**Hand-over after the customer visit: palm-size remote control toy robot**

The customer sells small toys to families with children of three and up. They want a white robot figure on wheels that stands on a child's palm. It has a head with a face that glows blue, and two arms ending in claws. It plays music and dances. They plan 200,000 a year.

**Size:** at most 85 mm tall, 65 mm wide and 50 g with cells.

**Driving:** the customer's handset is fixed and has two drive keys. One sends the robot straight ahead, at 80 mm/s or more. The other backs it away in a curve, and it must turn round within a 200 mm strip of table. Children will also push it along by hand, and that must not break it.

**Arms:** they turn all the way round by hand and stay where they are put.

**Supply:** 4.5 V from cells that any shop sells, for 45 minutes of play. The cells must be out of reach without a tool, and no loose screw may come off.

**Handset:** 38 kHz infrared, 5 m range. The robot also clips onto it from above. Two hooks, each 6 mm wide, grip a bar 7.6 mm across, with a 2 mm peg standing between them.

**Abuse tests for this age:** 133 N pressing on the head, a 67 N pull on anything a child can grip, and 0.45 N m prying at an arm.

**Use:** indoors, on tables and smooth floors.

**Maker:** a toy firm with injection moulding, printing, spraying and assembly lines. Its regular suppliers do stamping, turning, cold heading, die casting, sintering, springs, rubber, textiles, packaging, circuit boards, small motors and sound parts.

The designer's answer:

**What the two keys ask for**

The handset can only say "ahead" and "back in a curve". Two motors would steer freely, but no key asks for that. A second motor would also draw about 35 mA more from button cells with some 12 ohm inside, which costs 0.035 × 12 = 0.4 V. One reversible motor does the work, and the running gear turns a change of direction into a change of path.

The hard loads come from children's hands: 133 N on the head, 67 N on whatever can be gripped, and a push along the floor while the motor is off.

**Cells set the mass, the gearbox sets the stack**

Three AAA cells weigh about 34 g. With 32 to 37 g for the rest of the robot that makes 66 g or more, over the 50 g limit. Three LR44 weigh 6 g and form a stack 16.2 mm long and 11.6 mm across.

The gearbox fills the middle of the body from the floor to 24 mm, so the cells lie across the back just above it. The main board stands in front of them. The head takes the 20 mm speaker and the lamp board.

Helmet and torso part on the upright plane through ears and shoulders. A left and right split would put a seam down the face. The chosen split also lets the closing torso trap the neck, both shoulders, the side pods and the gearbox, so these need no screws from outside.

**From 12,000 rpm to walking pace**

The wheels are 12 mm across, which puts the axle 6 mm above the floor. Three spur pairs of about 4.2 to 1 would need a 34-tooth gear on the axle. At module 0.3 its tips reach 5.4 mm down and leave 0.6 mm for the gearbox floor and the ground clearance.

A single-start worm on a 24-tooth wheel, then 8 teeth to 24, gives 72 to 1 with a tip radius of 3.8 mm on the axle. The worm also holds the robot still, so there is no brake.

- Speed: 12,000 / 72 = 167 rpm, and × π × 12 mm = 105 mm/s.
- Torque: 0.11 mN m × 72 × 0.35 efficiency = 2.8 mN m on the axle.
- Grip: even with all of a 43 g robot's weight on the tyres and a friction of 1, they slip at 0.42 N × 6 mm = 2.5 mN m. The tyres slip before the motor stalls.

Each pair of meshing gears is acetal on nylon, because unlike plastics wear less on each other.

**A child pushes it along**

The worm cannot be driven backwards, so a hand that presses and pushes would load the teeth. The worm wheel is therefore loose on the pinion's shank and drives it through V-ribs under a spring. The spring is pressed from 5.5 to 4 mm and gives about 0.5 N. The clutch should let go near 4 mN m on the axle, above what the motor gives in normal running.

**Straight ahead, curved in reverse**

The left wheel is fixed to the axle. The right one has nine ratchet teeth and a sliding pawl, so both wheels drive forward and only the left drives in reverse. With an odd number of teeth, the ramp that lifts one nose of the pawl sets the other, and no spring is needed.

A fixed front wheel would scrub against the curve. A trailing castor would have to swing half a turn at each reversal. Instead, the front wheel's axle has a ball at one end, and its other end rolls along the roof of a short slot. Going ahead it rolls to the rear stop and stands square. In reverse it rolls to the front stop, 30° askew. The wheel then stands 17.6 mm ahead of the rear axle, so the radius is 17.6 / tan 30° = 30 mm.

The controller ramps each start over 0.25 s, or 0.4 m/s². With the centre of mass an estimated 31 mm up and 5.5 mm ahead of the axle, the front wheel lifts at 9.8 × 5.5 / 31 = 1.7 m/s².

**Arms that are pulled and pried**

Each arm is glued to a 4.6 mm pin of steel, hardened to screw class 8.8, whose 7.6 mm head is trapped behind the chest wall. A squeezed O-ring gives the friction that holds the pose. At 0.45 N m the pin sees 450 / 9.6 mm³ = 47 MPa. A 67 N pull along it puts 67 / 14.6 mm² = 4.6 MPa on the wall under the head.

The pin is of steel because of a sideways pull at the claw's tip: 67 N × 32 mm = 2.14 N m, or 2,140 / 9.6 = 223 MPa. Glass-filled nylon holds about 110 MPa in room air, half of that. The steel yields at 640 MPa.

Each side pod hangs on a peg and two screws, whose washer heads catch behind slots in the torso's sides.

**Forming 200,000 sets**

This volume pays for a mould for every plastic piece. Shells are ABS, mostly 1 to 1.2 mm thick, with 0.7 to 1° of draft. Where the halves of a mould shut on each other in an opening, the edges lean 3°. The two steel axles and the shoulder pins are cold headed, which wastes no bar as turning would. The cell contacts are stamped from strip.

Motor, speaker, switch, O-rings, screws, insert and connectors are bought.

**Wires, cells and light**

Four wires from the lamp board and two from the speaker pass through the hollow neck collar. Head, motor and supply each plug into the main board, so the three groups are built and tested apart. The rail stands at 4.5 − 0.045 × 12 = 3.96 V running and about 3.7 V with sound. The cells' own resistance limits a short to 4.5 / 12 = 0.38 A, so there is no fuse.

The infrared receiver sits behind the blue visor, which passes infrared. That gives it a forward view without a second window.

The cell door hooks in with two tabs and closes with an M1.6 screw. The screw slides 2.5 mm before a push-on retainer stops it, and is free of its insert after 2.2 mm, so it stays in the door.

**Order of assembly and repair**

Pinion, axle, motor and front wheel are laid one by one into the chassis half, and the cover is screwed on. Wheels and ratchet follow from outside. The head is closed with glue. Board, gearbox, pods, head and arms go into the torso front, and four screws from behind close the back. The same four screws open it for repair; the head cannot be opened again.

**Check against the brief**

- Height 85 mm: met, 75 mm.
- Width 65 mm: met, 57 mm over the claws at any arm angle.
- Mass 50 g: met by estimate, 38 to 43 g, of which the two steel shoulder pins take 3.7 g.
- Speed 80 mm/s: to be tested on fresh cells, **missed** on worn ones. It is 105 mm/s at the motor's rated speed, and 86 mm/s if that falls in proportion to the 3.7 V with sound. With 0.1 V less from each cell it is 79 mm/s, so a faster motor winding or a lower ratio must be worked out before release.
- Straight ahead: to be tested.
- Turning in 200 mm: the robot sweeps about 140 mm with its arms stretched forward. The steering depends on friction at the slot's roof, so it is to be tested on smooth tables.
- Pushing by hand: to be tested, since the clutch's torque depends on friction.
- Arms turn and hold: an arm's weight needs about 0.3 mN m, and the ring should give 5 or more. To be tested.
- 4.5 V from shop cells: met, 3 × 1.5 V from LR44, a common size.
- 45 minutes: 65 mA × 0.75 h = 49 mAh of a nominal 120. LR44 give less at this drain, so the time must be worked out from their discharge curves and tested.
- Cells behind a tool: met as drawn, since the door's screw needs a screwdriver; the abuse tests must show that it stays shut. No loose screw: met on size, with 0.3 mm between the screw's release and its stop; the retainer's hold is to be tested.
- Range 5 m: to be tested through the visor and the milky diffuser behind it, and from behind the robot, where the receiver doesn't look.
- Handset clip: met on size, with 6.4 mm windows for the hooks, a 7.6 mm bar and a 2.3 mm slot for the peg. The click is to be tested.
- 133 N on the head: to be worked out for the neck and the axles below, and tested.
- 0.45 N m at an arm: met in the pin, at 47 of 640 MPa. The chest's wall and rib, which hold its head, and the arm's glued socket are still to be calculated and tested.
- 67 N pull: met in the wall under the shoulder pin's head, at 4.6 MPa where ABS yields near 40, and to be tested on the pin's glue, the claws, the pods and the head. **Missed** for a sideways pull at the claw's tip: the steel pin bears its 2.14 N m, but the chest's wall and rib and the whole arm, an open ABS shell, are not made for it. A child could break the arm off this way. Before release their thickness, ribs and plastic must be worked out for this pull, and they must pass the 67 N test. In the model they are not yet strengthened.
- 200,000 a year: the processes suit it, but mould cavities and assembly time are to be settled with the maker.
- Blue face, music and dance: lamp board, speaker and drive are provided; their effect is to be tested.

Other weak spots are the small clearances in the ratchet and between the right and left tyres and the pods' rear posts, drawn at 0.8 mm before the tyre stretches and the axle's play is taken up.

design.py (build123d, millimetres) builds the pieces and their assembly, and ends with product, the parts list, where each made piece names the folder of its shop programs. Its other words: bodies: what moves as one, the first standing still; joins: how the copies of a body hold; joints: a tree, each at 0 in the pose drawn; holds_by: the pair that keeps a setting, or hand, or load; flexible: thin and springy; stops: copies that meet at the end of a range; couples: gears, screws, belts and cables; followers: pushed along until they touch; rolls: how it runs on the floor; springs: their two ends; cables: drawn only; order: each copy with the way it comes from, and how far; show: about six seconds of the product at work; along: threaded on before the wire is fixed; pushed: stays until it is moved on; yearly: how many are made in a year; spec: the ratings, loads, sizes and flows of such a product; drives: what moves each axis; tools: tool points with their payload. Part 1 of 3:

FILE: design.py
"""Palm-size infrared toy robot: one reversible motor, a worm gearbox and a swing axle that steers in reverse.

The robot looks along -y and its left side is +x. Helmet and torso part on the plane y = 0.
"""

import math
from bisect import bisect
from functools import cache
from itertools import accumulate

from build123d import *


FRONT, REAR = -1, 1
UP, DOWN = (Align.CENTER, Align.CENTER, Align.MIN), (Align.CENTER, Align.CENTER, Align.MAX)
WALL = 1.2
DRAFT = 0.7
SHUT_OFF = 3  # lean of the edges of an opening, along which the mould's halves shut on each other
GATE_ROOM = 0.6  # clear of the stub that a gate leaves
PLAY, LOOSE = 0.1, 0.3  # of a fit that locates, and of one that only has to go in
PRESS = 0.04
LEAD_IN = 0.3

# Helmet. A row is (z, half width, depth to the front, depth to the rear, fullness of the front: 2 is an ellipse).
HEIGHT, HELMET_WALL, CROWN_DIMPLE_D, CROWN_DIMPLE = 75, 1, 3.2, 0.3
HEAD_Z, HEAD_HALF, HEAD_FRONT, HEAD_REAR, HEAD_FULL, CROWN_FULL = 58.5, 15.1, 18.3, 16.4, 2.55, 2.1
CHIN = [(43.5, 5.5, 12.1, 5, 2.6), (44.4, 8, 13.5, 8.4, 2.3), (46.6, 11, 15.1, 12.4, 2.15), (49.5, 13.2, 16.5, 14.8, 2.2), (54, 14.6, 17.8, 16, 2.4)]
CHEEK_ROOM = [(45.4, 7.4, 12.6, 8, 2.2), (47.3, 10.3, 14.2, 11.6, 2.15), (50, 12.3, 15.6, 13.9, 2.2), (54.2, 13.6, 16.8, 15, 2.4)]
NECK_HALF, NECK_FRONT, NECK_REAR, NECK_FULL, NECK_Z = 9.6, 12.2, 9.5, 2.4, 42.5
CREST_Y, CREST_Z, CREST_HALF, CREST_FLARE, CREST_R, CREST_CAMBER, CREST_CENTRE = -16.7, 65.3, 2.4, 15, 18, 0.4, (-3.2, 55.3)
VISOR_Z, VISOR_H, VISOR_HALF, VISOR_FRONT, VISOR_END = 59, 3.4, 13.9, 17.5, -6.3
EAR_Z, EAR_D, EAR_FACE_D, EAR_X, EAR_SEAT_X, EAR_PEG = 58, 10.4, 8, 16, 13.8, 3
JAW_Z, JAW_D, JAW_X = 46.5, 4.8, 13.5
STEM_HALF, STEM_FRONT, STEM_REAR = 5, 6.5, 3  # keyed collar under the helmet
CATCH_X, CATCH_Y = 11.7, -4.6  # ledges for the visor's barbs
HELMET_PINS, HELMET_PIN_D, HELMET_WEB = [(0, 72.2), (-7, 45.6), (7, 45.6)], 1.4, 2.4
SPEAKER_D, SPEAKER_Y, SPEAKER_Z, SOUND_HOLE_D, SOUND_PITCH = 20, 7.5, 59.5, 2.4, 3.4
SPEAKER_H, SPEAKER_RIM, SPEAKER_GASKET, SPEAKER_TRAY, SPEAKER_FLOOR, SPEAKER_CUP = 4, 1.6, 0.5, 2, 14.6, 10
SPEAKER_TAGS = (SPEAKER_FLOOR + SPEAKER_CUP) / 4
LAMP_Y, LAMP_W, LAMP_H, LAMP_SCREWS = -8, 19.6, 13, [(7, 4), (-7, -4)]

# Torso. The rear depths are those of a flat back
CHEST = [(25.9, 9.5, 10.5, 8, 4), (26.8, 12.6, 12.6, 9.6, 4), (28.2, 14.4, 13.9, 10.6, 4), (30.5, 15.4, 14.7, 11.2, 4.2), (33, 15.2, 14.9, 11.3, 4.4), (36, 14.6, 14.5, 11.3, 4.6),
         (38.5, 14, 13.7, 11.1, 4.8), (41, 13.5, 11.9, 10, 5), (42.8, 13.1, 8.6, 7.4, 5), (43.7, 12.7, 4.6, 4.2, 5), (44, 12.3, 0.8, 0.8, 5)]
CHEST_ROOM = [(27.3, 9, 10.4, 8, 4), (28.6, 11.3, 12.5, 9.2, 4), (31, 11.9, 13.5, 10, 4.6), (34, 11.9, 13.6, 10.1, 5), (37.6, 11.9, 12.7, 10, 5)]
SKIRT_HALF, SKIRT_FULL = 12.6, 8
SKIRT = [(z, SKIRT_HALF, front, rear, SKIRT_FULL) for z, front, rear in
         [(2.2, 16.5, 13), (7.2, 18.8, 13), (11, 18.6, 13), (14.5, 17.7, 13), (18, 15.7, 12.5), (21, 12.4, 11), (22.7, 7.8, 8), (23.4, 3, 3)]]
SKIRT_Z, WAIST_Z = 2.7, 12
WAIST_HALF, WAIST_FRONT, WAIST_STEP, HIP_HALF, BACK = 10.3, 12.5, 5.6, 12.2, 11.7
LAP = [(0, 14.3), (5.5, 14.3), (8.2, 15.4), (9.6, 18.2), (9.9, 24)]  # the hollow in the skirt, (x, z)
PANEL_HALF, PANEL_BEVEL, PANEL = 6.9, 0.4, [(13, 16.2), (15.6, 16.2), (22.8, 13.9), (25.3, 13.4)]  # (z, depth)
SLOT_Z, SLOT_W, SLOT_H = 26.2, 3.4, 1
COLLAR_Z, COLLAR_HALF, COLLAR_END = 38.7, 9.9, 5
COLLAR_DOME_X, COLLAR_DOME_Y = 6.1, 6.8
COLLAR_DOME = [(38.1, 2.6, 6.1, 0, 3), (39.7, 2.5, 6, 0, 3), (41, 2, 5.5, 0, 3), (41.8, 1.2, 4.7, 0, 3), (42.1, 0.4, 3.6, 0, 3)]
GRILLE_Z, GRILLE_PITCH, GRILLE_W, GRILLE_H = 40.3, 1.45, 0.9, 1.8
ARMPIT_X, ARMPIT_Z = 13.3, 32.4
SHOULDER_Z, SHOULDER_DOME_D, SHOULDER_FLAT_D, SHOULDER_X, SHOULDER_INSIDE = 38, 10.2, 7.6, 15.3, 11.9
JOURNAL_D, JOURNAL_PLAY, JOURNAL_HEAD_D, JOURNAL_HEAD_T = 4.6, 0.15, 7.6, 1.6
SHANK_FLAT, SHANK_ROUND, SHANK_L, SOCKET_D, SOCKET_X = 1.6, 2.5, 7, 6.8, SHOULDER_X + 0.15
RING_BORE, RING_CORD, RING_SQUEEZE, RING_GROOVE = 4.5, 1, 0.17, 1.2  # the O-ring that holds an arm where it is put

# Screws: 1.7 mm thread-forming
SCREW_D, PILOT_D, CLEAR_D, BOSS_D, SCREW_HEAD_D = 1.7, 1.3, 1.9, 3.6, 3.2
TORSO_SCREWS, SPIGOT, TUBE_D = [(-12.3, 29.6), (12.3, 29.6), (-8.8, 19.7), (8.8, 19.7)], 1, 5.6
SEAT_D, SPIGOT_PLAY = BOSS_D + PLAY, (PLAY, PLAY, LOOSE, LOOSE)  # the upper spigots set the halves to each other, in a slot and a round seat

# Cell bay for three LR44 (IEC 60086: 11.6 x 5.4), switch and main board
CELL_D, CELL_H, CELL_Y, CELL_Z = 11.6, 5.4, 4.6, 31.9
BAY_HALF, BAY_H, BAY_FLOOR, RIBBON_W, RIBBON_T = 8.9, 11.9, -1.3, 10, 0.1
DOOR_T, DOOR_HALF, DOOR_LUG, DOOR_TAB_X, DOOR_TAB_W = 1.1, 11.4, 2.4, 6.6, 2.4
# The door's M1.6 screw slides 2.5 on its waist, and has left the insert after 2.2
DOOR_SCREW_Z, DOOR_SCREW_D, DOOR_SCREW_L, DOOR_SCREW_HEAD_D, WAIST_D, WAIST_L = 40.2, 1.6, 6, 4, 1.2, 3.8
INSERT_D, INSERT_L, RETAINER_D, RETAINER_T = 2.6, 2.5, 3, 0.2
CONTACT_Z, CONTACT_T, CONTACT_W, CONTACT_TIP_W, CONTACT_R, CONTACT_ROOT, CONTACT_TIP, TAG_W, TAG_L = CELL_Z + 1, 0.15, 5, 2.4, 1, 1, 4, 2, 3.6
CONTACT_RISE, CONTACT_FALL, CONTACT_FREE = 8.5, 29, 7  # degrees by which the leaf leaves its root, its tip leans back, and it rises further with no cells in
NICHE_X, NICHE_START, NICHE_END = 10.8, 6.4, 9.9  # the contact's tip stays in this niche, so that a cell meets only its ramp
CONTACT_LEAN = math.degrees(math.atan(PLAY / (CONTACT_ROOT + WALL)))  # the cells cock it in its slot
TAG_EDGE = [(TAG_W / 2 - 0.05, 0), (TAG_W / 2 - 0.05, -0.4), (TAG_W / 2 + 0.15, -0.4), (TAG_W / 2 - 0.05, -1), (TAG_W / 2 - 0.05, -TAG_L)]  # with its barb
SWITCH_Z, SWITCH_L, SWITCH_W, SWITCH_H, SWITCH_TRAVEL, SWITCH_PITCH = 22.6, 8.5, 3.7, 3.5, 2, 2.5
SWITCH_LEVER, SWITCH_LEVER_W, SWITCH_PIN_L = 2, 1.5, 3.2
BOARD_Y, BOARD_Z, BOARD_W, BOARD_H, BOARD_T, BOARD_PEGS, BOARD_PEG_D = -6.3, 29.3, 16.8, 15, 0.8, [(-6.4, 0), (6.4, 0)], 1.4
# JST SUR sockets on the main board's back: nets from right to left, (x, z) of the mouth from the board's middle, and whether it looks up or down
SOCKETS = {"Head": (["SPK-", "GND", "VCC", "IR", "LAMP", "SPK+"], 0, 6.5, 1), "Motor": (["M2", "M1"], 4.7, -5.3, -1), "Supply": (["CELLS", None, "GND"], -1.5, -1.3, -1)}
POLES = {name: len(nets) for name, (nets, *_) in SOCKETS.items()}
SUR_PITCH, SUR_ENDS, SUR_DEEP, SUR_H, PLUG_IN, PLUG_OUT = 0.8, 3, 2.7, 1.75, 1.8, 1.2
LAMP_PADS = {name: (1.5 * k - 0.75, -5.2) for k, name in enumerate(["GND", "VCC", "IR", "LAMP"])}  # solder holes, (x, z) from the lamp board's middle
LEAD_D = 0.4  # 32 AWG

# Side pods: outlines are (y, z)
POD_X, POD_FACET_X, POD_RIM_X, POD_SIDE_X, POD_Z = 12.9, 16.2, 17.8, 17.2, 2
POD = [(-15.5, 2), (-15.5, 9), (-14.9, 14.5), (-13.2, 18.6), (-10.3, 21.6), (-6.5, 23.4), (0, 24.1), (6, 23.4), (10.6, 20), (12.9, 13), (13.2, 2)]
HUB_Y, HUB_Z, HUB_D, HUB_X = 0.6, 12.8, 19.4, 19.7
DIMPLES = [[(-12, 3.3), (-8.6, 3.3), (-9.9, 6.2)], [(11.6, 3.3), (8.6, 3.3), (11, 6)]]
POD_PEG_Z, POD_PEG_D, POD_PEG_CORE = 20.6, 3, 1.1  # a peg on the torso's seam
# Two posts with washer-head screws, whose heads each half of the torso takes in a slot
STUDS, STUD_POST_D, STUD_NECK_D, STUD_X, STUD_HEAD_D, STUD_L, STUD_SLIDE = [(-8.5, 8.4), (4, 14.4)], 4.2, 3.4, 11.1, 5.5, 5, 3.5
TYRE_ROOM = 0.8  # under the rear post, for the tyre's stretch and the play that the robot's weight takes up

# Arms. Rows of the shoulder armour and the cuff are (height, half depth, bulge, bulge, fullness)
ARM_X, ARM_OUT, ARM_HALF, ARMOUR_X, ARMOUR_Z = 19.7, 26, 3.5, 15.8, 30.3
ARMOUR = [(29.8, 6, 6.8, 6.8, 4), (33, 6.1, 6.9, 6.9, 4), (36.5, 6.1, 6.5, 6.5, 3.6), (39.5, 5.7, 5.5, 5.5, 3.2), (41.8, 4.6, 4.1, 4.1, 2.8), (43.2, 3, 2.4, 2.4, 2.5), (43.9, 0.9, 0.6, 0.6, 2.4)]
ELBOW_Z, FOREARM_DIP = 25.5, 34
CUFF = [(2.6, 4.1, 7.4, 7.4, 3.8), (7, 3.9, 7.3, 7.3, 3.8), (12.8, 3.3, 7, 7, 3.8)]
WRIST_X, PALM_X, PALM_S = 21.4, 23.9, 15.6
TONGUE_W, TONGUE_H, TONGUE_L, TONGUE_BEVEL, TONGUE_KEY = 3.5, 3.7, 5, 0.9, 0.8  # holds the claw in the wrist

# Claws, seen from above, about the palm's axis
PALM_D, PALM_CAP_D, CLAW_TOP, CLAW_BOTTOM, CLAW_PARTING = 5.4, 4.6, 2.9, -3.2, 1.2
PALM = [(1.5, 2), (1, -2.3), (3.9, -2.2), (4.4, -0.9), (3.6, 1.5)]
FINGER = [(2.5, -2), (2.2, -3.9), (1.6, -5.2), (0.8, -5.8), (-1.6, -6.2), (-1.2, -7.3), (1.3, -7.2), (2.9, -5.7), (4.1, -4), (3.7, -2)]
THUMB = [(-1.9, 1.6), (-3.5, -0.1), (-2.7, -2.5), (-0.5, -2)]
KNUCKLES, KNUCKLE_D = [(3.55, -4.1), (1.4, -6.8)], 1.3

# Gearbox: worm, 24 teeth, then 8 to 24, module 0.3: 72 to 1
MODULE, WHEEL_TEETH, PINION_TEETH, GEAR_TEETH, SHIFT, BACKLASH = 0.3, 24, 8, 24, 0.25, 0.03
WORM_PITCH_D, WORM_L, WORM_BORE, WORM_WHEEL_W, GEAR_W = 3.6, 3.4, 0.79, 1.8, 2
WHEEL_D, AXLE_Y, AXLE_D = 12, 5.5, 1.5
AXLE_Z = WHEEL_D / 2
PINION_Z = AXLE_Z + MODULE * (PINION_TEETH + GEAR_TEETH) / 2 + 0.05
MOTOR_Z = PINION_Z + (MODULE * WHEEL_TEETH + WORM_PITCH_D) / 2 + 0.05
MOTOR_Y, MOTOR_D, MOTOR_L, MOTOR_SHAFT, MOTOR_E, MOTOR_NOSE, KNURL_L, KNURL_H = 2.3, 6, 12, 0.8, 4, 2.2, 2.2, 0.035
PAD_Y, PAD_D, PAD_H, PAD_SQUEEZE = MOTOR_Y - MOTOR_L / 2, 4, 1, 0.2
SPLIT, PLATE, GEAR_X, CHAMBER_X, CORED_X = -2.6, 2.4, -4.7, -7.3, 5.5
PAD_X = SPLIT + MOTOR_D / 2 + PAD_H - PAD_SQUEEZE
GEARBOX_SCREWS, GEARBOX_PINS, GEARBOX_PIN_D = [(-4.5, 10.2), (-2.3, 22)], [(-1, 8.6), (1.2, 21.3)], 1.3
STRIP_HALF, STRIP_Z, STRIP_FRONT, STRIP_REAR, NOSE_Y, NOSE_Z, RAIL_Z = 9.4, 0.5, -12.9, 10.9, -15.5, 1.9, 5.4
LEDGE_X = 8.3  # how far the torso's floor reaches into the chassis at the ends of its opening
DOCK_Y, DOCK_W, DOCK_BAR, DOCK_PEG, DOCK_PEG_Z = -2.4, 6.4, 3.8, 2.3, 3.7  # takes the remote's two 6 mm hooks and the peg between them

# Slip clutch between worm wheel and pinion. It lets go at about 4 mN m on the axle: three times what the tyres grip, and under a third of what the teeth bear
CLUTCH_D, CLUTCH_T, CLUTCH_RIB, CLUTCH_SPARE, PINION_SHANK_D, PINION_SEAT_D, PIVOT_D, PIVOT_L = 4.2, 0.8, 0.35, 0.2, 2.2, 1.7, 1.5, 1.8
SPRING_WIRE, SPRING_D, SPRING_COILS, SPRING_FREE, SPRING_FITTED, SPRING_CAP_D, SPRING_CAP_H = 0.25, 3.2, 4, 5.5, 4, 3.6, 1.4
SPRING_X = SPLIT + WORM_WHEEL_W / 2
SPRING_CAP_X = SPRING_X + SPRING_FITTED
SPRING_WELL_D = SPRING_CAP_D + 2 * GATE_ROOM + PLAY

# Rear wheels and their axle
RIM_D, FLANGE_D, FLANGE_T, HUB_BOSS_D, TYRE_X, TYRE_W, TYRE_GRIP, TYRE_EDGE = 9, 10.4, 0.8, 3.3, 13.7, 1.8, 0.25, 0.6
AXLE_TIP_D, AXLE_SEAT_D, AXLE_COLLAR_D, AXLE_COLLAR_H, AXLE_STEP_X, AXLE_END_X = 1.2, 1.7, 2.4, 0.5, 10.8, 14.8
GEAR_HUB_X = CHAMBER_X + 2 * PLAY
HUB_WAY = 2.3  # from the axle to the edges of the slot that a hub takes in the torso's side
# One-way ratchet in the right wheel: radii of its teeth, and heights from the wheel's flange
RATCHET_TEETH, RATCHET_TIP, RATCHET_ROOT, RATCHET_FLOOR = 9, 3.05, 3.6, 0.1
PAWL_T, PAWL_HALF, PAWL_SIDE, PAWL_HEEL, PAWL_REACH, PAWL_STROKE, PAWL_GATE = 0.8, 1.55, 2, 2.6, 3.15, 0.7, 0.7
CARRIER_D, CARRIER_Z, CARRIER_T = 5.8, 1, 1.1

# Front wheel. Its axle has a ball at one end and rolls in a slot with the other
CASTER_D, CASTER_W, CASTER_TREAD, CASTER_Y, CASTER_HUB_D, CASTER_HUB = 7, 1.4, 0.8, -10.5, 2.8, 1.2
BALL_X, BALL_D, SWING_NECK_D, SWING_D, SWING_REACH, STEER, SLOT_X = -3.2, 2.6, 1.8, 1.5, 7.1, 30, 1.95
BALL_SOCKET_D = BALL_D + 2 * PLAY  # the ball runs free in it as headed and plated


# ---------------------------------------------------------------- shapes that several pieces use

def polygon(points, radius=0):
    with BuildSketch() as outline:
        with BuildLine():
            if radius:
                FilletPolyline(*points, radius=radius, close=True)
            else:
                Polyline(*points, close=True)
        make_face()
    return outline.sketch


def rectangle(u0, u1, v0, v1, radius=0):
    u0, u1 = sorted((u0, u1))
    return polygon([(u0, v0), (u1, v0), (u1, v1), (u0, v1)], radius)


def circle(u, v, d):
    return Pos(u, v) * Face(Wire.make_circle(d / 2))


def oblong(u, v, length, width):
    with BuildSketch() as outline:
        with Locations((u, v)):
            SlotOverall(length, width)
    return outline.sketch


def drawn(outline, axis, start, end, draft=DRAFT):
    """The outline, true to size at start, drawn along the axis to end and shrinking by the draft. It is (y, z) along x, (x, z) along y, (x, y) along z."""
    face = outline.faces()[0]
    solid = Solid.extrude(face, (0, 0, abs(end - start)))
    if draft:
        solid = solid.draft(solid.faces() - solid.faces().filter_by(Plane.XY), Plane.XY, draft)
    plane, way = {"x": (Plane.YZ, 1), "y": (Plane.XZ, -1), "z": (Plane.XY, 1)}[axis]
    if way * (end - start) < 0:
        solid = solid.mirror(Plane.XY)
    return solid.moved(Location(plane.offset(way * start)))


def heading(u, v, axis, start, end):
    """Origin and direction of something round that runs along the axis from start to end."""
    origin, way = {"x": ((start, u, v), (1, 0, 0)), "y": ((u, start, v), (0, 1, 0)), "z": ((u, v, start), (0, 0, 1))}[axis]
    return origin, Vector(way) * (end - start)


def pin(u, v, d, axis, start, end, draft=DRAFT):
    """A round boss or hole of diameter d at start."""
    origin, way = heading(u, v, axis, start, end)
    plane, length = Plane(origin, z_dir=way), abs(end - start)
    return Solid.make_cone(d / 2, d / 2 - length * math.tan(math.radians(draft)), length, plane) if draft else Solid.make_cylinder(d / 2, length, plane)


def turned(profile, origin=(0, 0, 0), way=(0, 0, 1)):
    """A profile of (radius, height) turned about an axis."""
    solid = Solid.revolve((Plane.XZ * polygon(profile)).faces()[0], 360, Axis.Z)
    return solid.moved(Location(Plane(origin, z_dir=way)))


def bore(u, v, d, axis, start, end):
    """A plain hole with a lead-in at start."""
    r, length = d / 2, abs(end - start)
    return turned([(0, 0), (r + LEAD_IN, 0), (r, LEAD_IN), (r, length), (0, length)], *heading(u, v, axis, start, end))


def dowel(u, v, d, axis, start, end):
    """A plain peg with a lead-in at its end."""
    r, length = d / 2, abs(end - start)
    return turned([(0, 0), (r, 0), (r, length - LEAD_IN), (r - LEAD_IN, length), (0, length)], *heading(u, v, axis, start, end))


def half_space(side, axis="y", at=0):
    return drawn(rectangle(-90, 90, -90, 90), axis, at, at + 60 * side, 0)


def even(rows, count=32):
    """Rows at even steps, on curves through the given ones that never overshoot them."""
    steps = [math.hypot(b[0] - a[0], max(abs(b[1] - a[1]), abs(b[2] - a[2]))) for a, b in zip(rows, rows[1:])]
    rates = [[(v - u) / h for u, v in zip(a, b)] for a, b, h in zip(rows, rows[1:], steps)]
    slopes = [rates[0], *([2 * p * q / (p + q) if p * q > 0 else 0 for p, q in zip(a, b)] for a, b in zip(rates, rates[1:])), rates[-1]]
    starts, out = [0, *accumulate(steps)], []
    for i in range(count):
        s = i * starts[-1] / (count - 1)
        k = min(bisect(starts, s), len(steps)) - 1
        t, h = (s - starts[k]) / steps[k], steps[k]
        out.append([(1 + 2 * t) * (1 - t) ** 2 * a + t * (1 - t) ** 2 * h * p + t * t * (3 - 2 * t) * b + t * t * (t - 1) * h * q
                    for a, b, p, q in zip(rows[k], rows[k + 1], slopes[k], slopes[k + 1])])
    return out


def arch(z, half, deep, full, side, past=0.15, spans=20):
    """Half an oval at height z, whose flanks lean in by the draft and run on a little past the parting."""
    deep += past
    lean = min(math.tan(math.radians(1.5 * DRAFT)) * deep, 0.4 * half)
    fine = []
    for k in range(401):
        rise, across = abs(math.sin(k * math.pi / 400)) ** (2 / full) * (0 < k < 400), math.cos(k * math.pi / 400)
        fine.append(Vector((half - lean * rise) * math.copysign(abs(across) ** (2 / full), across), side * (deep * rise - past), z))
    tails = [Vector(way * lean, -side * deep, 0).normalized() * 0.13 * (half + deep) for way in (1, -1)]
    fine = [fine[0] + tails[0], *fine, fine[-1] + tails[1]]
    run = [0, *accumulate((b - a).length for a, b in zip(fine, fine[1:]))]
    spots = [(bisect(run, s := run[-1] * k / spans) - 1, s) for k in range(1, spans)]
    points = [fine[0], *(fine[i] + (fine[i + 1] - fine[i]) * ((s - run[i]) / (run[i + 1] - run[i])) for i, s in spots), fine[-1]]
    ways = [Vector(-lean, way * side * deep, 0).normalized() * (run[-1] / spans) for way in (1, -1)]
    return Wire([Edge.make_spline(points, ways, parameters=list(range(spans + 1)), scale=False), Edge.make_line(fine[-1], fine[0])])


def swell(rows, side, rear_full=None):
    """The front or rear half of a body, lofted upward through its rows."""
    rows = [(z, half, front, full) if side == FRONT else (z, half, rear, rear_full or full) for z, half, front, rear, full in rows]
    rows = even(rows) if len(rows) > 3 else rows
    return Solid.make_loft([arch(*row, side) for row in rows]).split(Plane.XZ, Keep.TOP if side == FRONT else Keep.BOTTOM)


def column(z0, z1, half, deep, full, side):
    """Half an upright oval column; its two ends have draft too."""
    body = swell([(z, half, deep, deep, full) for z in (z0 - 1, z1 + 1)], side)
    return body.intersect(drawn(rectangle(-30, 30, z0, z1), "y", 0, side * 25)).solid()


# ---------------------------------------------------------------- head

def crown(wall):
    """Rows of the dome from the visor's height up."""
    rows = []
    for angle in (0, 15, 30, 45, 58, 70, 80, 87):
        c, s = (f(math.radians(angle)) ** (2 / CROWN_FULL) for f in (math.cos, math.sin))
        rows.append((HEAD_Z + (HEIGHT - HEAD_Z - wall) * s, (HEAD_HALF - wall) * c, (HEAD_FRONT - wall) * c, (HEAD_REAR - wall) * c, HEAD_FULL - 0.35 * s))
    return rows


@cache
def helmet_outside(side):
    plate = NECK_Z - WALL
    with BuildPart() as helmet:
        add(swell(CHIN + crown(0), side, 2.5))
        add(column(NECK_Z + PLAY, 49, NECK_HALF, NECK_FRONT if side == FRONT else NECK_REAR, NECK_FULL, side))
        for way in (1, -1):
            add(turned([(0, 7), (JAW_D / 2, 7), (JAW_D / 2, JAW_X - 0.5), (JAW_D / 2 - 0.5, JAW_X), (0, JAW_X + 0.05)], (0, 0, JAW_Z), (way, 0, 0)).cut(half_space(-side)))
        stem = STEM_FRONT if side == FRONT else STEM_REAR
        add(drawn(rectangle(-STEM_HALF, STEM_HALF, plate - 0.8, NECK_Z + 0.8), "y", 0, side * stem, SHUT_OFF))
        add(drawn(rectangle(-STEM_HALF - WALL, STEM_HALF + WALL, plate - WALL, plate - PLAY), "y", 0, side * (stem + WALL)))
        if side == FRONT:
            flare = 8 * math.tan(math.radians(CREST_FLARE))
            crest = drawn(polygon([(-CREST_HALF, CREST_Z), (CREST_HALF, CREST_Z), (CREST_HALF + flare, CREST_Z + 8), (-CREST_HALF - flare, CREST_Z + 8)]), "y", CREST_Y, -8, -4)
            hoop = Face(Wire([Edge.make_three_point_arc((-6, 0, CREST_R - CREST_CAMBER), (0, 0, CREST_R), (6, 0, CREST_R - CREST_CAMBER)),
                              *Wire.make_polygon([(6, 0, CREST_R - CREST_CAMBER), (6, 0, 0), (-6, 0, 0), (-6, 0, CREST_R - CREST_CAMBER)], close=False).edges()]))
            add(crest.intersect(Solid.revolve(hoop, 90, Axis.X).moved(Location((0, *CREST_CENTRE)))))
            low, high = VISOR_Z - VISOR_H / 2 - 0.05, VISOR_Z + VISOR_H / 2 + 0.05
            add(drawn(rectangle(-20, 20, low, high), "y", VISOR_END, -22, -DRAFT), mode=Mode.SUBTRACT)
            for way in (1, -1):  # the visor's groove runs on to the ear
                add(drawn(rectangle(way * (VISOR_HALF - 0.1), way * 20, low + 0.1, high - 0.1), "y", -3, VISOR_END - 1, -DRAFT), mode=Mode.SUBTRACT)
        else:
            add([pin(x, z, HELMET_PIN_D, "y", 0, -2, 0) for x, z in HELMET_PINS])
            spots = [(SOUND_PITCH * (i + j / 2), SOUND_PITCH * j * math.sin(math.pi / 3)) for i in range(-2, 3) for j in range(-2, 3) if abs(i + j) <= 2]
            add([pin(x, SPEAKER_Z + z, SOUND_HOLE_D, "y", 18, 10) for x, z in spots], mode=Mode.SUBTRACT)
    return helmet.part


@cache
def helmet_room(side):
    with BuildPart() as room:
        add(swell(CHEEK_ROOM + crown(HELMET_WALL), side, 2.5))
        if side == REAR:  # the speaker's seat, rounded into the dome at its root
            ring = [(SPEAKER_D / 2 - 0.8, 18), (SPEAKER_D / 2 - 0.65, SPEAKER_Y), (SPEAKER_D / 2 + 0.05, SPEAKER_Y), (SPEAKER_D / 2 + 0.15, SPEAKER_Y - 1.5),
                    (SPEAKER_D / 2 + 1.05, SPEAKER_Y - 1.5), (SPEAKER_D / 2 + 1.2, 18)]
            add(turned(ring, (0, 0, SPEAKER_Z), (0, 1, 0)), mode=Mode.SUBTRACT)
            fillet(room.edges(Select.NEW).filter_by(GeomType.BSPLINE), HELMET_WALL / 2)
        add(column(NECK_Z + PLAY + WALL, 49, NECK_HALF - WALL, (NECK_FRONT if side == FRONT else NECK_REAR) - WALL, NECK_FULL, side))
        for way in (1, -1):  # pads behind the ears
            add(drawn(rectangle(way * (EAR_SEAT_X - 1.3), way * 20, EAR_Z - 6.4, EAR_Z + 6.4), "y", -side, side * 12, -DRAFT), mode=Mode.SUBTRACT)
        add([pin(x, z, BOSS_D, "y", side * 16, -side) for x, z in HELMET_PINS], mode=Mode.SUBTRACT)
        (_, top), *_, (x, z) = HELMET_PINS  # webs join these bosses fully to the crown and to the corners of the neck
        webs = [rectangle(-HELMET_WEB / 2, HELMET_WEB / 2, top, HEIGHT), *[rectangle(way * (x - HELMET_WEB / 2), way * NECK_HALF, NECK_Z, z) for way in (1, -1)]]
        add([drawn(web, "y", side * 16, -side) for web in webs], mode=Mode.SUBTRACT)
        if side == FRONT:
            low, high = VISOR_Z - VISOR_H / 2 - WALL, VISOR_Z + VISOR_H / 2 + WALL
            add(drawn(rectangle(-20, 20, low, high), "y", -20, -13.4), mode=Mode.SUBTRACT)  # shelves above and below the visor
            for way in (1, -1):
                ledge = drawn(rectangle(way * (CATCH_X - 1), way * 20, low + 0.2, high - 0.2), "y", -13.8, CATCH_Y)
                add(ledge.intersect(drawn(rectangle(way * (CATCH_X + 0.05), way * 21, low, high), "y", CATCH_Y, -13.8, -SHUT_OFF)), mode=Mode.SUBTRACT)
            add([pin(x, VISOR_Z + z, BOSS_D, "y", -18, LAMP_Y) for x, z in LAMP_SCREWS], mode=Mode.SUBTRACT)
            add([pin(x, VISOR_Z + z, PILOT_D, "y", LAMP_Y + 0.5, LAMP_Y - 4.9, 0) for x, z in LAMP_SCREWS])
            add([pin(x, z, HELMET_PIN_D + PLAY, "y", 0, -3, 0) for x, z in HELMET_PINS])
        add(drawn(rectangle(WALL - STEM_HALF, STEM_HALF - WALL, NECK_Z - 4, NECK_Z + 2), "y", 0, side * ((STEM_FRONT if side == FRONT else STEM_REAR) - WALL), SHUT_OFF))
        for way in (1, -1):
            seat = [(0, 11), (EAR_PEG / 2 + 0.03, 11), (EAR_PEG / 2 + 0.03, EAR_SEAT_X - 0.2), (EAR_D / 2 + 0.05, EAR_SEAT_X), (EAR_D / 2 + 0.05, EAR_X), (0, EAR_X + 0.3)]
            add(turned(seat, (0, 0, EAR_Z), (way, 0, 0)).cut(half_space(-side)))
        add(pin(0, 0, CROWN_DIMPLE_D, "z", HEIGHT - CROWN_DIMPLE, HEIGHT + 1, -10).cut(half_space(-side)))
    return room.part


def make_helmet_front():
    with BuildPart() as helmet:
        add(helmet_outside(FRONT))
        add(helmet_room(FRONT), mode=Mode.SUBTRACT)
    return helmet.part


def make_helmet_rear():
    with BuildPart() as helmet:
        add(helmet_outside(REAR))
        add(helmet_room(REAR), mode=Mode.SUBTRACT)
    return helmet.part


def make_ear():
    """z = 0 is the rim of its seat; it is cored out round its peg."""
    top = EAR_X - EAR_SEAT_X
    with BuildPart() as ear:
        with BuildSketch(Plane.XZ):
            with BuildLine():
                Polyline((0, -1.6), (EAR_PEG / 2 - 0.3, -1.6), (EAR_PEG / 2, -1.3), (EAR_PEG / 2, 1.1), (EAR_FACE_D / 2 - 0.5, 1.1), (EAR_FACE_D / 2, -0.07), (EAR_D / 2, 0), (EAR_D / 2 - 0.05, 1),
                         (EAR_FACE_D / 2, top), (0, top), close=True)
            make_face()
        revolve(axis=Axis.Z)
    return ear.part


def band(half, deep, end, inset):
    """Points along the helmet's oval at the visor, set in by inset, from y = end on the left round to the right."""
    half, deep = half - inset, deep - inset
    first = math.asin((-end / deep) ** (HEAD_FULL / 2))
    turns = [first + (math.pi - 2 * first) * k / 14 for k in range(15)]
    return [(half * math.copysign(abs(math.cos(t)) ** (2 / HEAD_FULL), math.cos(t)), -deep * math.sin(t) ** (2 / HEAD_FULL)) for t in turns]


def visor_outline(shrink):
    outer, inner = band(VISOR_HALF, VISOR_FRONT, VISOR_END - 0.05 - shrink, shrink), band(VISOR_HALF, VISOR_FRONT, -11, WALL - shrink)
    x, y = CATCH_X - 0.15 - shrink, CATCH_Y + 0.05 + shrink
    leg = [(x, outer[0][1]), (x, y), (x + 0.7, y), (x + 0.7, y + 0.3), (x - 0.1, y + 1.5 - 2 * shrink), (x - 1.1 + 2 * shrink, y + 1.5 - 2 * shrink), (x - 1.1 + 2 * shrink, -9.5)]
    with BuildSketch() as outline:
        with BuildLine():
            Spline(*outer)
            Spline(*inner)
            for way in (1, -1):
                Polyline(*[(way * u, v) for u, v in (outer[0], *leg, inner[0])])
        make_face()
    return outline.sketch


def make_visor():
    """A lens that snaps into the helmet's slot from the front; z = 0 is its lower edge."""
    with BuildPart() as visor:
        loft([visor_outline(0), Pos(0, 0, VISOR_H) * visor_outline(0.04)], ruled=True)
    return visor.part


def make_diffuser():
    """A milky bow between visor and lamp board"""
    outer, inner = band(VISOR_HALF, VISOR_FRONT, -12, WALL + PLAY), band(VISOR_HALF, VISOR_FRONT, -11.8, WALL + PLAY + 1)
    with BuildPart() as diffuser:
        with BuildSketch():
            with BuildLine():
                Spline(*outer)
                Spline(*inner)
                for way in (1, -1):
                    Polyline(*[(way * u, v) for u, v in (outer[0], (LAMP_W / 2, -9.6), (LAMP_W / 2, LAMP_Y - 0.05), (LAMP_W / 2 - 1.1, LAMP_Y - 0.05), inner[0])])
            make_face()
        extrude(amount=VISOR_H - 0.4)
    return diffuser.part


# ---------------------------------------------------------------- torso

def lap(grow, start, end):
    """The U-shaped hollow of the skirt, in which the waist stands."""
    side = [(x + grow * min(x / LAP[2][0], 1), z - grow * (z < LAP[-2][1])) for x, z in LAP[1:]]

    def outline(y):
        spread = abs(y - start) * math.tan(math.radians(2))
        points = [(x + spread, z - spread) for x, z in side]
        with BuildSketch() as sketch:
            with BuildLine():
                for way in (1, -1):
                    Spline(*[(way * x, z) for x, z in points], tangents=[(way, 0), (0, 1)])
                for x, z in (points[0], points[-1]):
                    Line((-x, z), (x, z))
            make_face()
        return (Plane.XZ.offset(-y) * sketch.sketch).face().outer_wire()

    return Solid.make_loft([outline(start), outline(end)], ruled=True)


def belly_panel(inset):
    profile = [(-8, PANEL[0][0] - 2 * inset), *[(inset - deep, z - inset * (k in (0, 3))) for k, (z, deep) in enumerate(PANEL)], (-8, PANEL[-1][0] + 0.4 - inset)]
    slab = drawn(polygon(profile), "x", -10, 10, 0)
    panel = slab.intersect(drawn(rectangle(inset - PANEL_HALF - 0.2, PANEL_HALF + 0.2 - inset, 5, 30), "y", -8, -18, 2)).solid()
    rim = [edge for edge in panel.edges() if edge.center().Y < -WAIST_FRONT and (abs(edge.center().X) > 1 or edge.center().Z > PANEL[-1][0] - 0.1)]
    return panel if inset else panel.chamfer(PANEL_BEVEL, None, rim)


def skirt(rows, side, low, high):
    """A crease runs round its front, above the lower facet."""
    body = swell(rows[:2], side).fuse(swell(rows[1:], side)) if side == FRONT else swell(rows, side)
    return body.intersect(drawn(rectangle(-30, 30, low, high), "y", 0, side * 25)).solid()


def stud_slot(y, z, d, way):
    """Through the torso's side, from the seam to a round end at y."""
    r = d / 2
    mouth = r + abs(y) * math.tan(math.radians(SHUT_OFF))
    with BuildSketch() as outline:
        with BuildLine():
            Polyline((y, z + r), (0, z + mouth), (0, z - mouth), (y, z - r))
            ThreePointArc((y, z - r), (y + math.copysign(r, y), z), (y, z + r))
        make_face()
    return drawn(outline.sketch, "x", way * (STUD_X - 0.5), way * (POD_X + 1), 0)


def armpit(side, way):
    """The side of the chest is cut back round the shoulder, with a bevel toward the front."""
    cuts = [(-side, 0), (side * 9, 0.15), (side * 16, 0.8)]
    return Solid.make_loft([(Plane.XZ.offset(-y) * rectangle(way * (ARMPIT_X - d), way * 25, ARMPIT_Z - d, 55, 2.5)).face().outer_wire() for y, d in cuts], ruled=True)


def bay(grow):
    return rectangle(-BAY_HALF - grow, BAY_HALF + grow, CELL_Z - BAY_H / 2 - grow, CELL_Z + BAY_H / 2 + grow, 0.6 + grow)


def door_outline(lug):
    """(x, z) of the cell door."""
    half, low, high = BAY_HALF + WALL, CELL_Z - BAY_H / 2 - WALL, CELL_Z + BAY_H / 2 + WALL
    left = [(half, low), (half, CONTACT_Z - 3.4), (DOOR_HALF, CONTACT_Z - 2), (DOOR_HALF, high), (lug + 1.6, high), (lug, DOOR_SCREW_Z + lug)]
    return polygon(left + [(-x, z) for x, z in left[::-1]], 0.8)


@cache
def torso_outside(side):
    with BuildPart() as torso:
        add(swell(CHEST, side, 4))
        for way in (1, -1):
            add(armpit(side, way), mode=Mode.SUBTRACT)
        if side == FRONT:
            add(drawn(rectangle(-COLLAR_HALF, COLLAR_HALF, COLLAR_Z, 52, 1.5), "y", -COLLAR_END, -18, -DRAFT), mode=Mode.SUBTRACT)
        add(column(37, NECK_Z + 1, NECK_HALF - 0.1, NECK_FRONT - 0.3 if side == FRONT else NECK_REAR, NECK_FULL + 0.2, side))
        add(drawn(rectangle(0.15 - COLLAR_HALF, COLLAR_HALF - 0.15, NECK_Z, 52), "y", 0, side * 18, -DRAFT), mode=Mode.SUBTRACT)
        r = SHOULDER_DOME_D / 2
        for way in (1, -1):
            with BuildSketch(Plane(origin=(0, 0, SHOULDER_Z), x_dir=(way, 0, 0), z_dir=(0, -way, 0))):
                with BuildLine():
                    Polyline((SHOULDER_X, SHOULDER_FLAT_D / 2), (SHOULDER_X, 0), (ARMPIT_X - 1, 0), (ARMPIT_X - 1, r))
                    RadiusArc((ARMPIT_X - 1, r), (SHOULDER_X, SHOULDER_FLAT_D / 2), 4.5)
                make_face()
            revolve(axis=Axis((0, 0, SHOULDER_Z), (-side, 0, 0)), revolution_arc=180)
        base = skirt(SKIRT, side, SKIRT_Z, 40)
        if side == FRONT:
            add(base.cut(lap(0, -WAIST_STEP, -20)))
            add(drawn(rectangle(-HIP_HALF, HIP_HALF, WAIST_Z, 29), "y", 0, -WAIST_STEP - 0.2))
            add(column(WAIST_Z, 29, WAIST_HALF, WAIST_FRONT, 4.5, side))
            add(belly_panel(0))
            add([swell(COLLAR_DOME, side).moved(Location((way * COLLAR_DOME_X, -COLLAR_DOME_Y, 0))) for way in (1, -1)])
            add([drawn(rectangle(k * GRILLE_PITCH - GRILLE_W / 2, k * GRILLE_PITCH + GRILLE_W / 2, GRILLE_Z - GRILLE_H / 2, GRILLE_Z + GRILLE_H / 2, 0.2), "y", -13, 1 - NECK_FRONT + 0.04 * k * k)
                 for k in range(-2, 3)], mode=Mode.SUBTRACT)
            add(drawn(rectangle(-SLOT_W / 2, SLOT_W / 2, SLOT_Z - SLOT_H / 2, SLOT_Z + SLOT_H / 2, 0.45), "y", -14, 0.3 - WAIST_FRONT), mode=Mode.SUBTRACT)
            add([pin(x, z, SEAT_D - play, "y", 0, SPIGOT) for (x, z), play in zip(TORSO_SCREWS, SPIGOT_PLAY)])
        else:
            add(base)
            add(column(WAIST_Z, 29, HIP_HALF, BACK - 0.3, 3.2, side))
            add(drawn(door_outline(DOOR_LUG - 0.3), "y", BACK - DOOR_T, 0, -DRAFT))
            add(drawn(bay(WALL - 0.05), "y", 0, BAY_FLOOR - WALL))
            add(drawn(rectangle(-8.8, 8.8, SWITCH_Z - 3.4, CELL_Z - BAY_H / 2, 1.5), "y", BACK, 5, -5))
            add([pin(x, BOARD_Z + z, BOARD_PEG_D + 2.2, "y", BAY_FLOOR - 0.5, BOARD_Y + BOARD_T + 0.05) for x, z in BOARD_PEGS])
            add([pin(x, BOARD_Z + z, BOARD_PEG_D + LOOSE, "y", BOARD_Y, BAY_FLOOR - WALL, 0) for x, z in BOARD_PEGS], mode=Mode.SUBTRACT)
    return torso.part

@cache
def torso_room(side):
    floor = SKIRT_Z + WALL
    with BuildPart() as room:
        inside = [(z, half - WALL, front - WALL - 0.1, rear - WALL, full) for z, half, front, rear, full in SKIRT[:5]]
        base = skirt(inside, side, floor, STUDS[1][1] + STUD_HEAD_D / 2 + 0.3)
        add(base.cut(lap(WALL, WALL - WAIST_STEP, -20)) if side == FRONT else base)
        add(swell(CHEST_ROOM, side).intersect(drawn(rectangle(-30, 30, CHEST_ROOM[0][0] + 0.1, COLLAR_Z - WALL - 0.1), "y", 0, side * 25)).solid())
        add(drawn(rectangle(-SHOULDER_INSIDE - 0.03, SHOULDER_INSIDE + 0.03, 33, NECK_Z - WALL, 0.8), "y", 0, side * (COLLAR_END - WALL)))
        if side == FRONT:
            add(column(35, NECK_Z - WALL - 0.01, NECK_HALF - WALL - 0.2, NECK_FRONT - WALL - 0.8, NECK_FULL + 0.2, side))
            add(drawn(rectangle(WALL - HIP_HALF, HIP_HALF - WALL, 10, 30), "y", 0, WALL - WAIST_STEP - 0.2))
            add(column(9, 30.5, WAIST_HALF - WALL, WAIST_FRONT - WALL, 4.5, side))
            add(belly_panel(WALL))
            for x, z in TORSO_SCREWS:
                add(pin(x, z, BOSS_D + 0.4, "y", -15, 0), mode=Mode.SUBTRACT)
            for x, z in BOARD_PEGS:
                add([pin(x, BOARD_Z + z, BOARD_PEG_D + 1.4, "y", -15, BOARD_Y), pin(x, BOARD_Z + z, BOARD_PEG_D, "y", BOARD_Y, BOARD_Y + BOARD_T + 1, 0)], mode=Mode.SUBTRACT)
            add([pin(x, z, PILOT_D, "y", SPIGOT, -4.6, 0) for x, z in TORSO_SCREWS])
            opening = NOSE_Y - 0.2
            for way in (1, -1):  # a keyhole: the pod's stud comes in at the wide part
                y, z = STUDS[0]
                add([stud_slot(y, z, STUD_NECK_D + PLAY, way), stud_slot(y + STUD_SLIDE, z, STUD_HEAD_D + 0.3, way)])
        else:
            add(column(9, 30.5, HIP_HALF - WALL, BACK - WALL - 0.3, 3.2, side))
            add(drawn(rectangle(-8.2, 8.2, SWITCH_Z - 2.6, CELL_Z - 5), "y", 0, BACK - DOOR_T + 0.05))
            add(drawn(rectangle(0.1 - SHOULDER_INSIDE, SHOULDER_INSIDE - 0.1, 36, NECK_Z - WALL - 0.02, 0.8), "y", 0, 6.4))
            add(drawn(rectangle(-INSERT_D, INSERT_D, CELL_Z + BAY_H / 2, NECK_Z), "y", BACK, STEM_REAR + WALL + 0.1), mode=Mode.SUBTRACT)  # boss of the door's screw
            add(drawn(bay(WALL - 0.05), "y", 0, 13, -DRAFT), mode=Mode.SUBTRACT)
            for x, z in TORSO_SCREWS:
                add(pin(x, z, TUBE_D + 0.3, "y", 13, -1), mode=Mode.SUBTRACT)
            slotted, *plain = TORSO_SCREWS
            add([drawn(oblong(*slotted, SEAT_D + LOOSE, SEAT_D), "y", 0, SPIGOT, 0), *[pin(x, z, SEAT_D, "y", 0, SPIGOT, 0) for x, z in plain]])
            for way in (1, -1):  # cheeks that hold the switch, walls of the contacts' niches, and the ways for the wheel hubs and the pods' studs
                add(drawn(rectangle(way * (SWITCH_L / 2 + 0.02), way * (SWITCH_L / 2 + 1.1), SWITCH_Z - 3, SWITCH_Z + 4), "y", BACK, BACK - DOOR_T - 3), mode=Mode.SUBTRACT)
                add(drawn(rectangle(way * BAY_HALF, way * ARMPIT_X, CONTACT_Z - CONTACT_W / 2, CONTACT_Z + CONTACT_W / 2), "y", 13, NICHE_START + 0.3), mode=Mode.SUBTRACT)
                add([drawn(rectangle(way * 10, way * 14, AXLE_Z - HUB_WAY, AXLE_Z + HUB_WAY), "y", 0, AXLE_Y + HUB_WAY, SHUT_OFF), stud_slot(*STUDS[1], STUD_NECK_D + PLAY, way)])
            add(drawn(rectangle(-SWITCH_L / 2 - 0.5, SWITCH_L / 2 + 0.5, SWITCH_Z - 3, SWITCH_Z - SWITCH_W / 2 - 0.02), "y", BACK, BACK - DOOR_T - 1), mode=Mode.SUBTRACT)
            opening = STRIP_REAR + 0.2
        add(drawn(rectangle(-LEDGE_X, LEDGE_X, SKIRT_Z - 0.3, floor + 1), "y", opening, 0, -SHUT_OFF))
        add(drawn(rectangle(-STEM_HALF - 0.05, STEM_HALF + 0.05, NECK_Z - 2, NECK_Z + 1), "y", 0, side * ((STEM_FRONT if side == FRONT else STEM_REAR) + 0.05), SHUT_OFF))
        for way in (1, -1):  # the shoulder pin's head turns between the side wall and a rib, which take its tilt
            land, groove, head = (JOURNAL_D + JOURNAL_PLAY) / 2, JOURNAL_D / 2 + RING_CORD - RING_SQUEEZE, JOURNAL_HEAD_D / 2 + 0.2
            rib, wall, ring = SHOULDER_INSIDE - JOURNAL_HEAD_T - PLAY / 2, SHOULDER_INSIDE + PLAY / 2, SHOULDER_INSIDE + RING_GROOVE
            add(drawn(rectangle(way * (rib - 1.2), way * (rib + 0.2), CELL_Z + BAY_H / 2 + (WALL + 0.2 if side == FRONT else 0), NECK_Z), "y", side * 8, -side), mode=Mode.SUBTRACT)
            seat = [(0, rib - 0.06), (head - 0.5, rib), (head, rib + 0.5), (head, wall), (groove, wall + 0.02), (groove, ring), (land, ring + 0.02), (land, 17), (0, 17)]
            add(turned(seat, (0, 0, SHOULDER_Z), (way, 0, 0)).cut(half_space(-side)))
            add(pin(0, POD_PEG_Z, POD_PEG_D + 0.06, "x", way * 10.9, way * 14, 0).cut(half_space(-side)))
    return room.part


@cache
def torso_rear_pockets():
    """What opens to the back: the cell bay, the door's seat and the screw wells."""
    low, seat = CELL_Z - BAY_H / 2, BACK - DOOR_T
    with BuildPart() as pockets:
        add(drawn(bay(0), "y", BAY_FLOOR, seat + 0.5, -DRAFT))
        add(drawn(rectangle(-DOOR_HALF - 0.4, DOOR_HALF + 0.4, low - WALL - 0.05, DOOR_SCREW_Z + 5), "y", seat, 15, -DRAFT))
        add([pin(0, DOOR_SCREW_Z, INSERT_D, "y", seat + 0.5, BACK - WAIST_L - INSERT_L - 0.2, 0), pin(0, DOOR_SCREW_Z, RETAINER_D + 0.2, "y", seat + 0.5, seat - RETAINER_T - PLAY, 0)])
        for way in (1, -1):
            add(drawn(rectangle(way * (DOOR_TAB_X - DOOR_TAB_W / 2 - 0.15), way * (DOOR_TAB_X + DOOR_TAB_W / 2 + 0.15), low - WALL - 0.25, low + 0.5), "y", seat + 0.05, seat - 1.2, 0))
            add(drawn(rectangle(way * (BAY_HALF - CONTACT_T - PLAY), way * BAY_HALF, CONTACT_Z - TAG_W / 2, CONTACT_Z + TAG_W / 2), "y", BAY_FLOOR + 0.5, BAY_FLOOR - WALL, 0))
            niche = polygon([(way * x, y) for x, y in [(BAY_HALF, NICHE_START), (NICHE_X, NICHE_END), (NICHE_X + 0.03, seat + 0.5), (BAY_HALF, seat + 0.5)]])
            half = CONTACT_TIP_W / 2 + 0.25
            add(drawn(niche, "z", low, low + BAY_H, 0).intersect(drawn(rectangle(-20, 20, CONTACT_Z - half, CONTACT_Z + half), "y", NICHE_START, 15, -DRAFT)))
        for x, z in TORSO_SCREWS:
            add([pin(x, z, SCREW_HEAD_D + 0.2, "y", SPIGOT + WALL, 15, -DRAFT), pin(x, z, CLEAR_D, "y", SPIGOT + WALL, SPIGOT, 0)])
            if z > CHEST[0][0]:  # the wells in the chest's corners open sideways
                add(drawn(rectangle(x, 1.5 * x, z - SCREW_HEAD_D / 2, z + SCREW_HEAD_D / 2), "y", 4, 15, -DRAFT))
        add(drawn(rectangle(-2.5, 2.5, SWITCH_Z - 1.25, SWITCH_Z + 1.25, 0.4), "y", 15, seat + 0.05))
    return pockets.part


def make_torso_front():
    with BuildPart() as torso:
        add(torso_outside(FRONT))
        add(torso_room(FRONT), mode=Mode.SUBTRACT)
    return torso.part


def make_torso_rear():
    with BuildPart() as torso:
        add(torso_outside(REAR))
        add(torso_room(REAR), mode=Mode.SUBTRACT)
        add(torso_rear_pockets(), mode=Mode.SUBTRACT)
    return torso.part


# ---------------------------------------------------------------- side pods

def pod_section(x, front, top, rear, bottom):
    """The pod's outline at x, set in by so much on each side."""
    (y0, z0), (y1, _), z1 = POD[0], POD[-1], max(z for _, z in POD)
    points = [Vector(x, y0 + front + (y - y0) * (1 - (front + rear) / (y1 - y0)), z0 + bottom + (z - z0) * (1 - (bottom + top) / (z1 - z0))) for y, z in POD]
    steps = [0, *accumulate(math.dist(a, b) for a, b in zip(POD, POD[1:]))]
    return Wire([Edge.make_spline(points, parameters=steps), Edge.make_line(points[-1], points[0])])


@cache
def pod_outside():
    with BuildPart() as pod:
        add(Solid.make_loft([pod_section(POD_X, 0, 0, 0, 0), pod_section(POD_FACET_X, 0.9, 0.2, 0.2, 0.08), pod_section(POD_RIM_X, 2.9, 1.4, 0.8, 0.12)], ruled=True))
        # the side panel lies a step below the front fender, and a notch ends the fender on top
        add(drawn(polygon([(-7.6, 17.5), (-7.6, 27), (15, 27), (15, 12), (0, 12)]), "x", POD_SIDE_X, 20, -3), mode=Mode.SUBTRACT)
        add(drawn(rectangle(-5.6, 15, 23.2, 27), "x", POD_X + 2.2, 20, -3), mode=Mode.SUBTRACT)
        add(drawn(polygon([(-17, 4.6), (-14, 1.4), (-17, 1)]), "x", POD_X - 1, 20, -4), mode=Mode.SUBTRACT)  # bevelled toe
        rise = HUB_X - POD_RIM_X - 0.3
        with BuildSketch(Plane(origin=(0, HUB_Y, HUB_Z), x_dir=(1, 0, 0), z_dir=(0, -1, 0))):
            with BuildLine():
                Polyline((HUB_X, 0), (POD_FACET_X, 0), (POD_FACET_X, HUB_D / 2), (HUB_X - rise, HUB_D / 2 - 0.4))
                TangentArc((HUB_X, 0), (HUB_X - rise, HUB_D / 2 - 0.4), tangent=(0, 1))
            make_face()
        revolve(axis=Axis((0, HUB_Y, HUB_Z), (1, 0, 0)))
        add([drawn(polygon(corners, 0.4), "x", POD_RIM_X + 0.1, POD_RIM_X - 0.35, 10) for corners in DIMPLES], mode=Mode.SUBTRACT)
        for y, z, post, d, end in [(0, POD_PEG_Z, BOSS_D, POD_PEG_D, SKIRT_HALF - 1.3), *[(y, z, STUD_POST_D, STUD_NECK_D, STUD_X) for y, z in STUDS]]:
            add([pin(y, z, post - 0.05, "x", POD_X, SKIRT_HALF), pin(y, z, d, "x", SKIRT_HALF, end, 0)])
    return pod.part


@cache
def pod_room():
    deep = POD_SIDE_X - WALL + 0.1
    with BuildPart() as room:
        add(Solid.make_loft([pod_section(POD_X, WALL, WALL + 0.2, WALL, WALL), pod_section(deep, WALL + 1, WALL + 0.9, WALL + 0.1, WALL + 0.1)], ruled=True))
        add(turned([(0, deep - 1), (HUB_D / 2 - 1.5, deep - 1), (HUB_D / 2 - 1.6, POD_RIM_X - 0.8), (HUB_D / 4, HUB_X - WALL - 0.45), (0, HUB_X - WALL)], (0, HUB_Y, HUB_Z), (1, 0, 0)))
        add(drawn(rectangle(AXLE_Y - WHEEL_D / 2 - STUD_SLIDE, AXLE_Y + WHEEL_D / 2 + 0.5, 0, AXLE_Z + 2, 1), "x", POD_X, deep - 0.05, SHUT_OFF))  # the wheel's well
        add([pin(0, POD_PEG_Z, BOSS_D, "x", POD_X, HUB_X, -DRAFT), *[pin(y, z, STUD_POST_D, "x", POD_X, HUB_X, -DRAFT) for y, z in STUDS]], mode=Mode.SUBTRACT)
        tyre_way = pin(AXLE_Y, AXLE_Z, WHEEL_D + 2 * TYRE_ROOM, "x", SKIRT_HALF, deep - 0.05)
        add(tyre_way.intersect(pin(*STUDS[1], STUD_POST_D + WALL, "x", STUD_X, HUB_X, 0)))  # the rear post is hollowed over the tyre
        add([pin(0, POD_PEG_Z, POD_PEG_CORE, "x", SKIRT_HALF - 1.3, POD_RIM_X - 0.8), *[bore(y, z, PILOT_D, "x", STUD_X, STUD_X + STUD_L + 0.6) for y, z in STUDS]])
    return room.part


def make_left_pod():
    with BuildPart() as pod:
        add(pod_outside())
        add(pod_room(), mode=Mode.SUBTRACT)
    return pod.part


def make_right_pod():
    with BuildPart() as pod:
        add(make_left_pod().mirror(Plane.YZ))
    return pod.part


# ---------------------------------------------------------------- arms

def forearm(s, w):
    """(y, z) of the point s along the forearm from the elbow and w above its axis."""
    c, n = math.cos(math.radians(FOREARM_DIP)), math.sin(math.radians(FOREARM_DIP))
    return -s * c - w * n, ELBOW_Z - s * n + w * c


def limb(half, wrist_half, top, end):
    """Side outline of upper arm and forearm."""
    knee = half * math.tan(math.radians(45 - FOREARM_DIP / 2))
    with BuildSketch() as outline:
        with BuildLine():
            Polyline((-half, top), (-half, ELBOW_Z + knee), forearm(end, wrist_half), forearm(end, -wrist_half), (half, ELBOW_Z - knee), (half, top), close=True)
        make_face()
        fillet(outline.vertices().sort_by_distance((half, ELBOW_Z - knee, 0))[0], half + 1)
        fillet(outline.vertices().sort_by_distance((-half, ELBOW_Z + knee, 0))[0], 0.8)
    return outline.sketch


def armour(inset):
    """The shoulder armour's dome, outside the arm's parting."""
    rows = [(z - inset * (z > SHOULDER_Z) * (z - SHOULDER_Z) / (ARMOUR[-1][0] - SHOULDER_Z), max(half - inset, 0.5), max(out - inset, 0.4), 0, full) for z, half, out, _, full in ARMOUR]
    return swell(rows, FRONT).moved(Location((ARM_X, 0, 0), (0, 0, 90)))


def shank(grow):
    """The shoulder pin's end, from z = 0 at the socket's mouth: round where it bends most, then with a flat toward +y, whose step sets its depth."""
    flat = drawn(rectangle(-5, 5, SHANK_FLAT + grow, 6), "z", SHANK_ROUND, SHANK_L + 1, -DRAFT)
    return pin(0, 0, JOURNAL_D + 2 * grow, "z", 0, SHANK_L + 10 * grow).cut(flat)


def tongue(grow):
    """The claw's tongue, about the palm's axis. It tapers toward its outer face, where a rib in the wrist keys into its groove."""
    wrist, inner, h = PALM_S - CUFF[-1][0], WRIST_X - PALM_X + 0.1, TONGUE_H / 2 + grow
    outer, end = inner + TONGUE_W + grow, wrist + TONGUE_L + grow
    flank = lambda x, way: (x, way * (h - (x - inner) * math.tan(math.radians(SHUT_OFF))))
    mouth = inner - 40 * grow
    section = polygon([(mouth, CLAW_PARTING), flank(mouth + 0.04, -1), flank(outer - TONGUE_BEVEL, -1), (outer, TONGUE_BEVEL - h), flank(outer, 1), flank(mouth + 0.02, 1)])
    return drawn(section, "y", 1, end, 0).cut(drawn(rectangle(outer - TONGUE_KEY, outer + 1, end - 2.4, end - 1.2 - 3 * grow), "z", -h, h, 0))


@cache
def arm_outside():
    end = CUFF[-1][0]
    with BuildPart() as arm:
        dome = armour(0)
        add(dome)
        rim = dome.faces().filter_by(Plane.YZ).sort_by(Axis.X)[0].outer_wire()
        inner = rim.transform_geometry(Matrix([[1, 0, 0, ARMOUR_X - ARM_X], [0, 0.92, 0, 0], [0, 0, 0.98, 0.02 * SHOULDER_Z], [0, 0, 0, 1]]))
        add(Solid.make_loft([rim, inner], ruled=True))
        notch = [(14, 28), (14, 33.4), (16.6, 33), (18.2, 32.1), (ARM_X - 0.6, ARMOUR_Z + 0.1), (ARM_X, ARMOUR_Z), (30, ARMOUR_Z + 0.2), (30, 28)]
        add(drawn(polygon(notch), "y", -9, 9, 0), mode=Mode.SUBTRACT)
        with BuildSketch(Plane.YZ.offset(ARM_OUT)):  # the arch sunk in the armour's side
            with Locations((0, ARMOUR_Z - 1)):
                Ellipse(4.4, 6)
        extrude(amount=2, mode=Mode.SUBTRACT)
        bone = drawn(limb(ARM_HALF, 2.9, 35, end + 3), "x", ARM_X, ARM_OUT - 0.1)
        edges = bone.faces().sort_by(Axis.X)[-1].edges()
        bone = bone.fillet(2.2, [e for e in edges if e.center().Z < 34.5 and math.dist((e.center().Y, e.center().Z), forearm(end + 3, 0)) > 1])
        along = Location((ARM_X, 0, ELBOW_Z), (90 + FOREARM_DIP, 0, 90))
        cuff = swell(CUFF, FRONT).moved(along)
        cuff = cuff.cut(drawn(polygon([forearm(6.2, -0.6), forearm(15, -1.4), forearm(15, -6), forearm(5.2, -6)]), "x", 30, ARM_X - 1, 0))
        wrist = drawn(polygon([forearm(end - 0.05, 6), forearm(end + 9, 6), forearm(end + 9, -6), forearm(end - 0.05, -6)]), "x", ARM_X - 1, 30, -DRAFT)
        add(bone.fuse(cuff).cut(wrist))
        add(pin(0, SHOULDER_Z, SOCKET_D - 0.2, "x", ARM_X, SOCKET_X))
    return arm.part
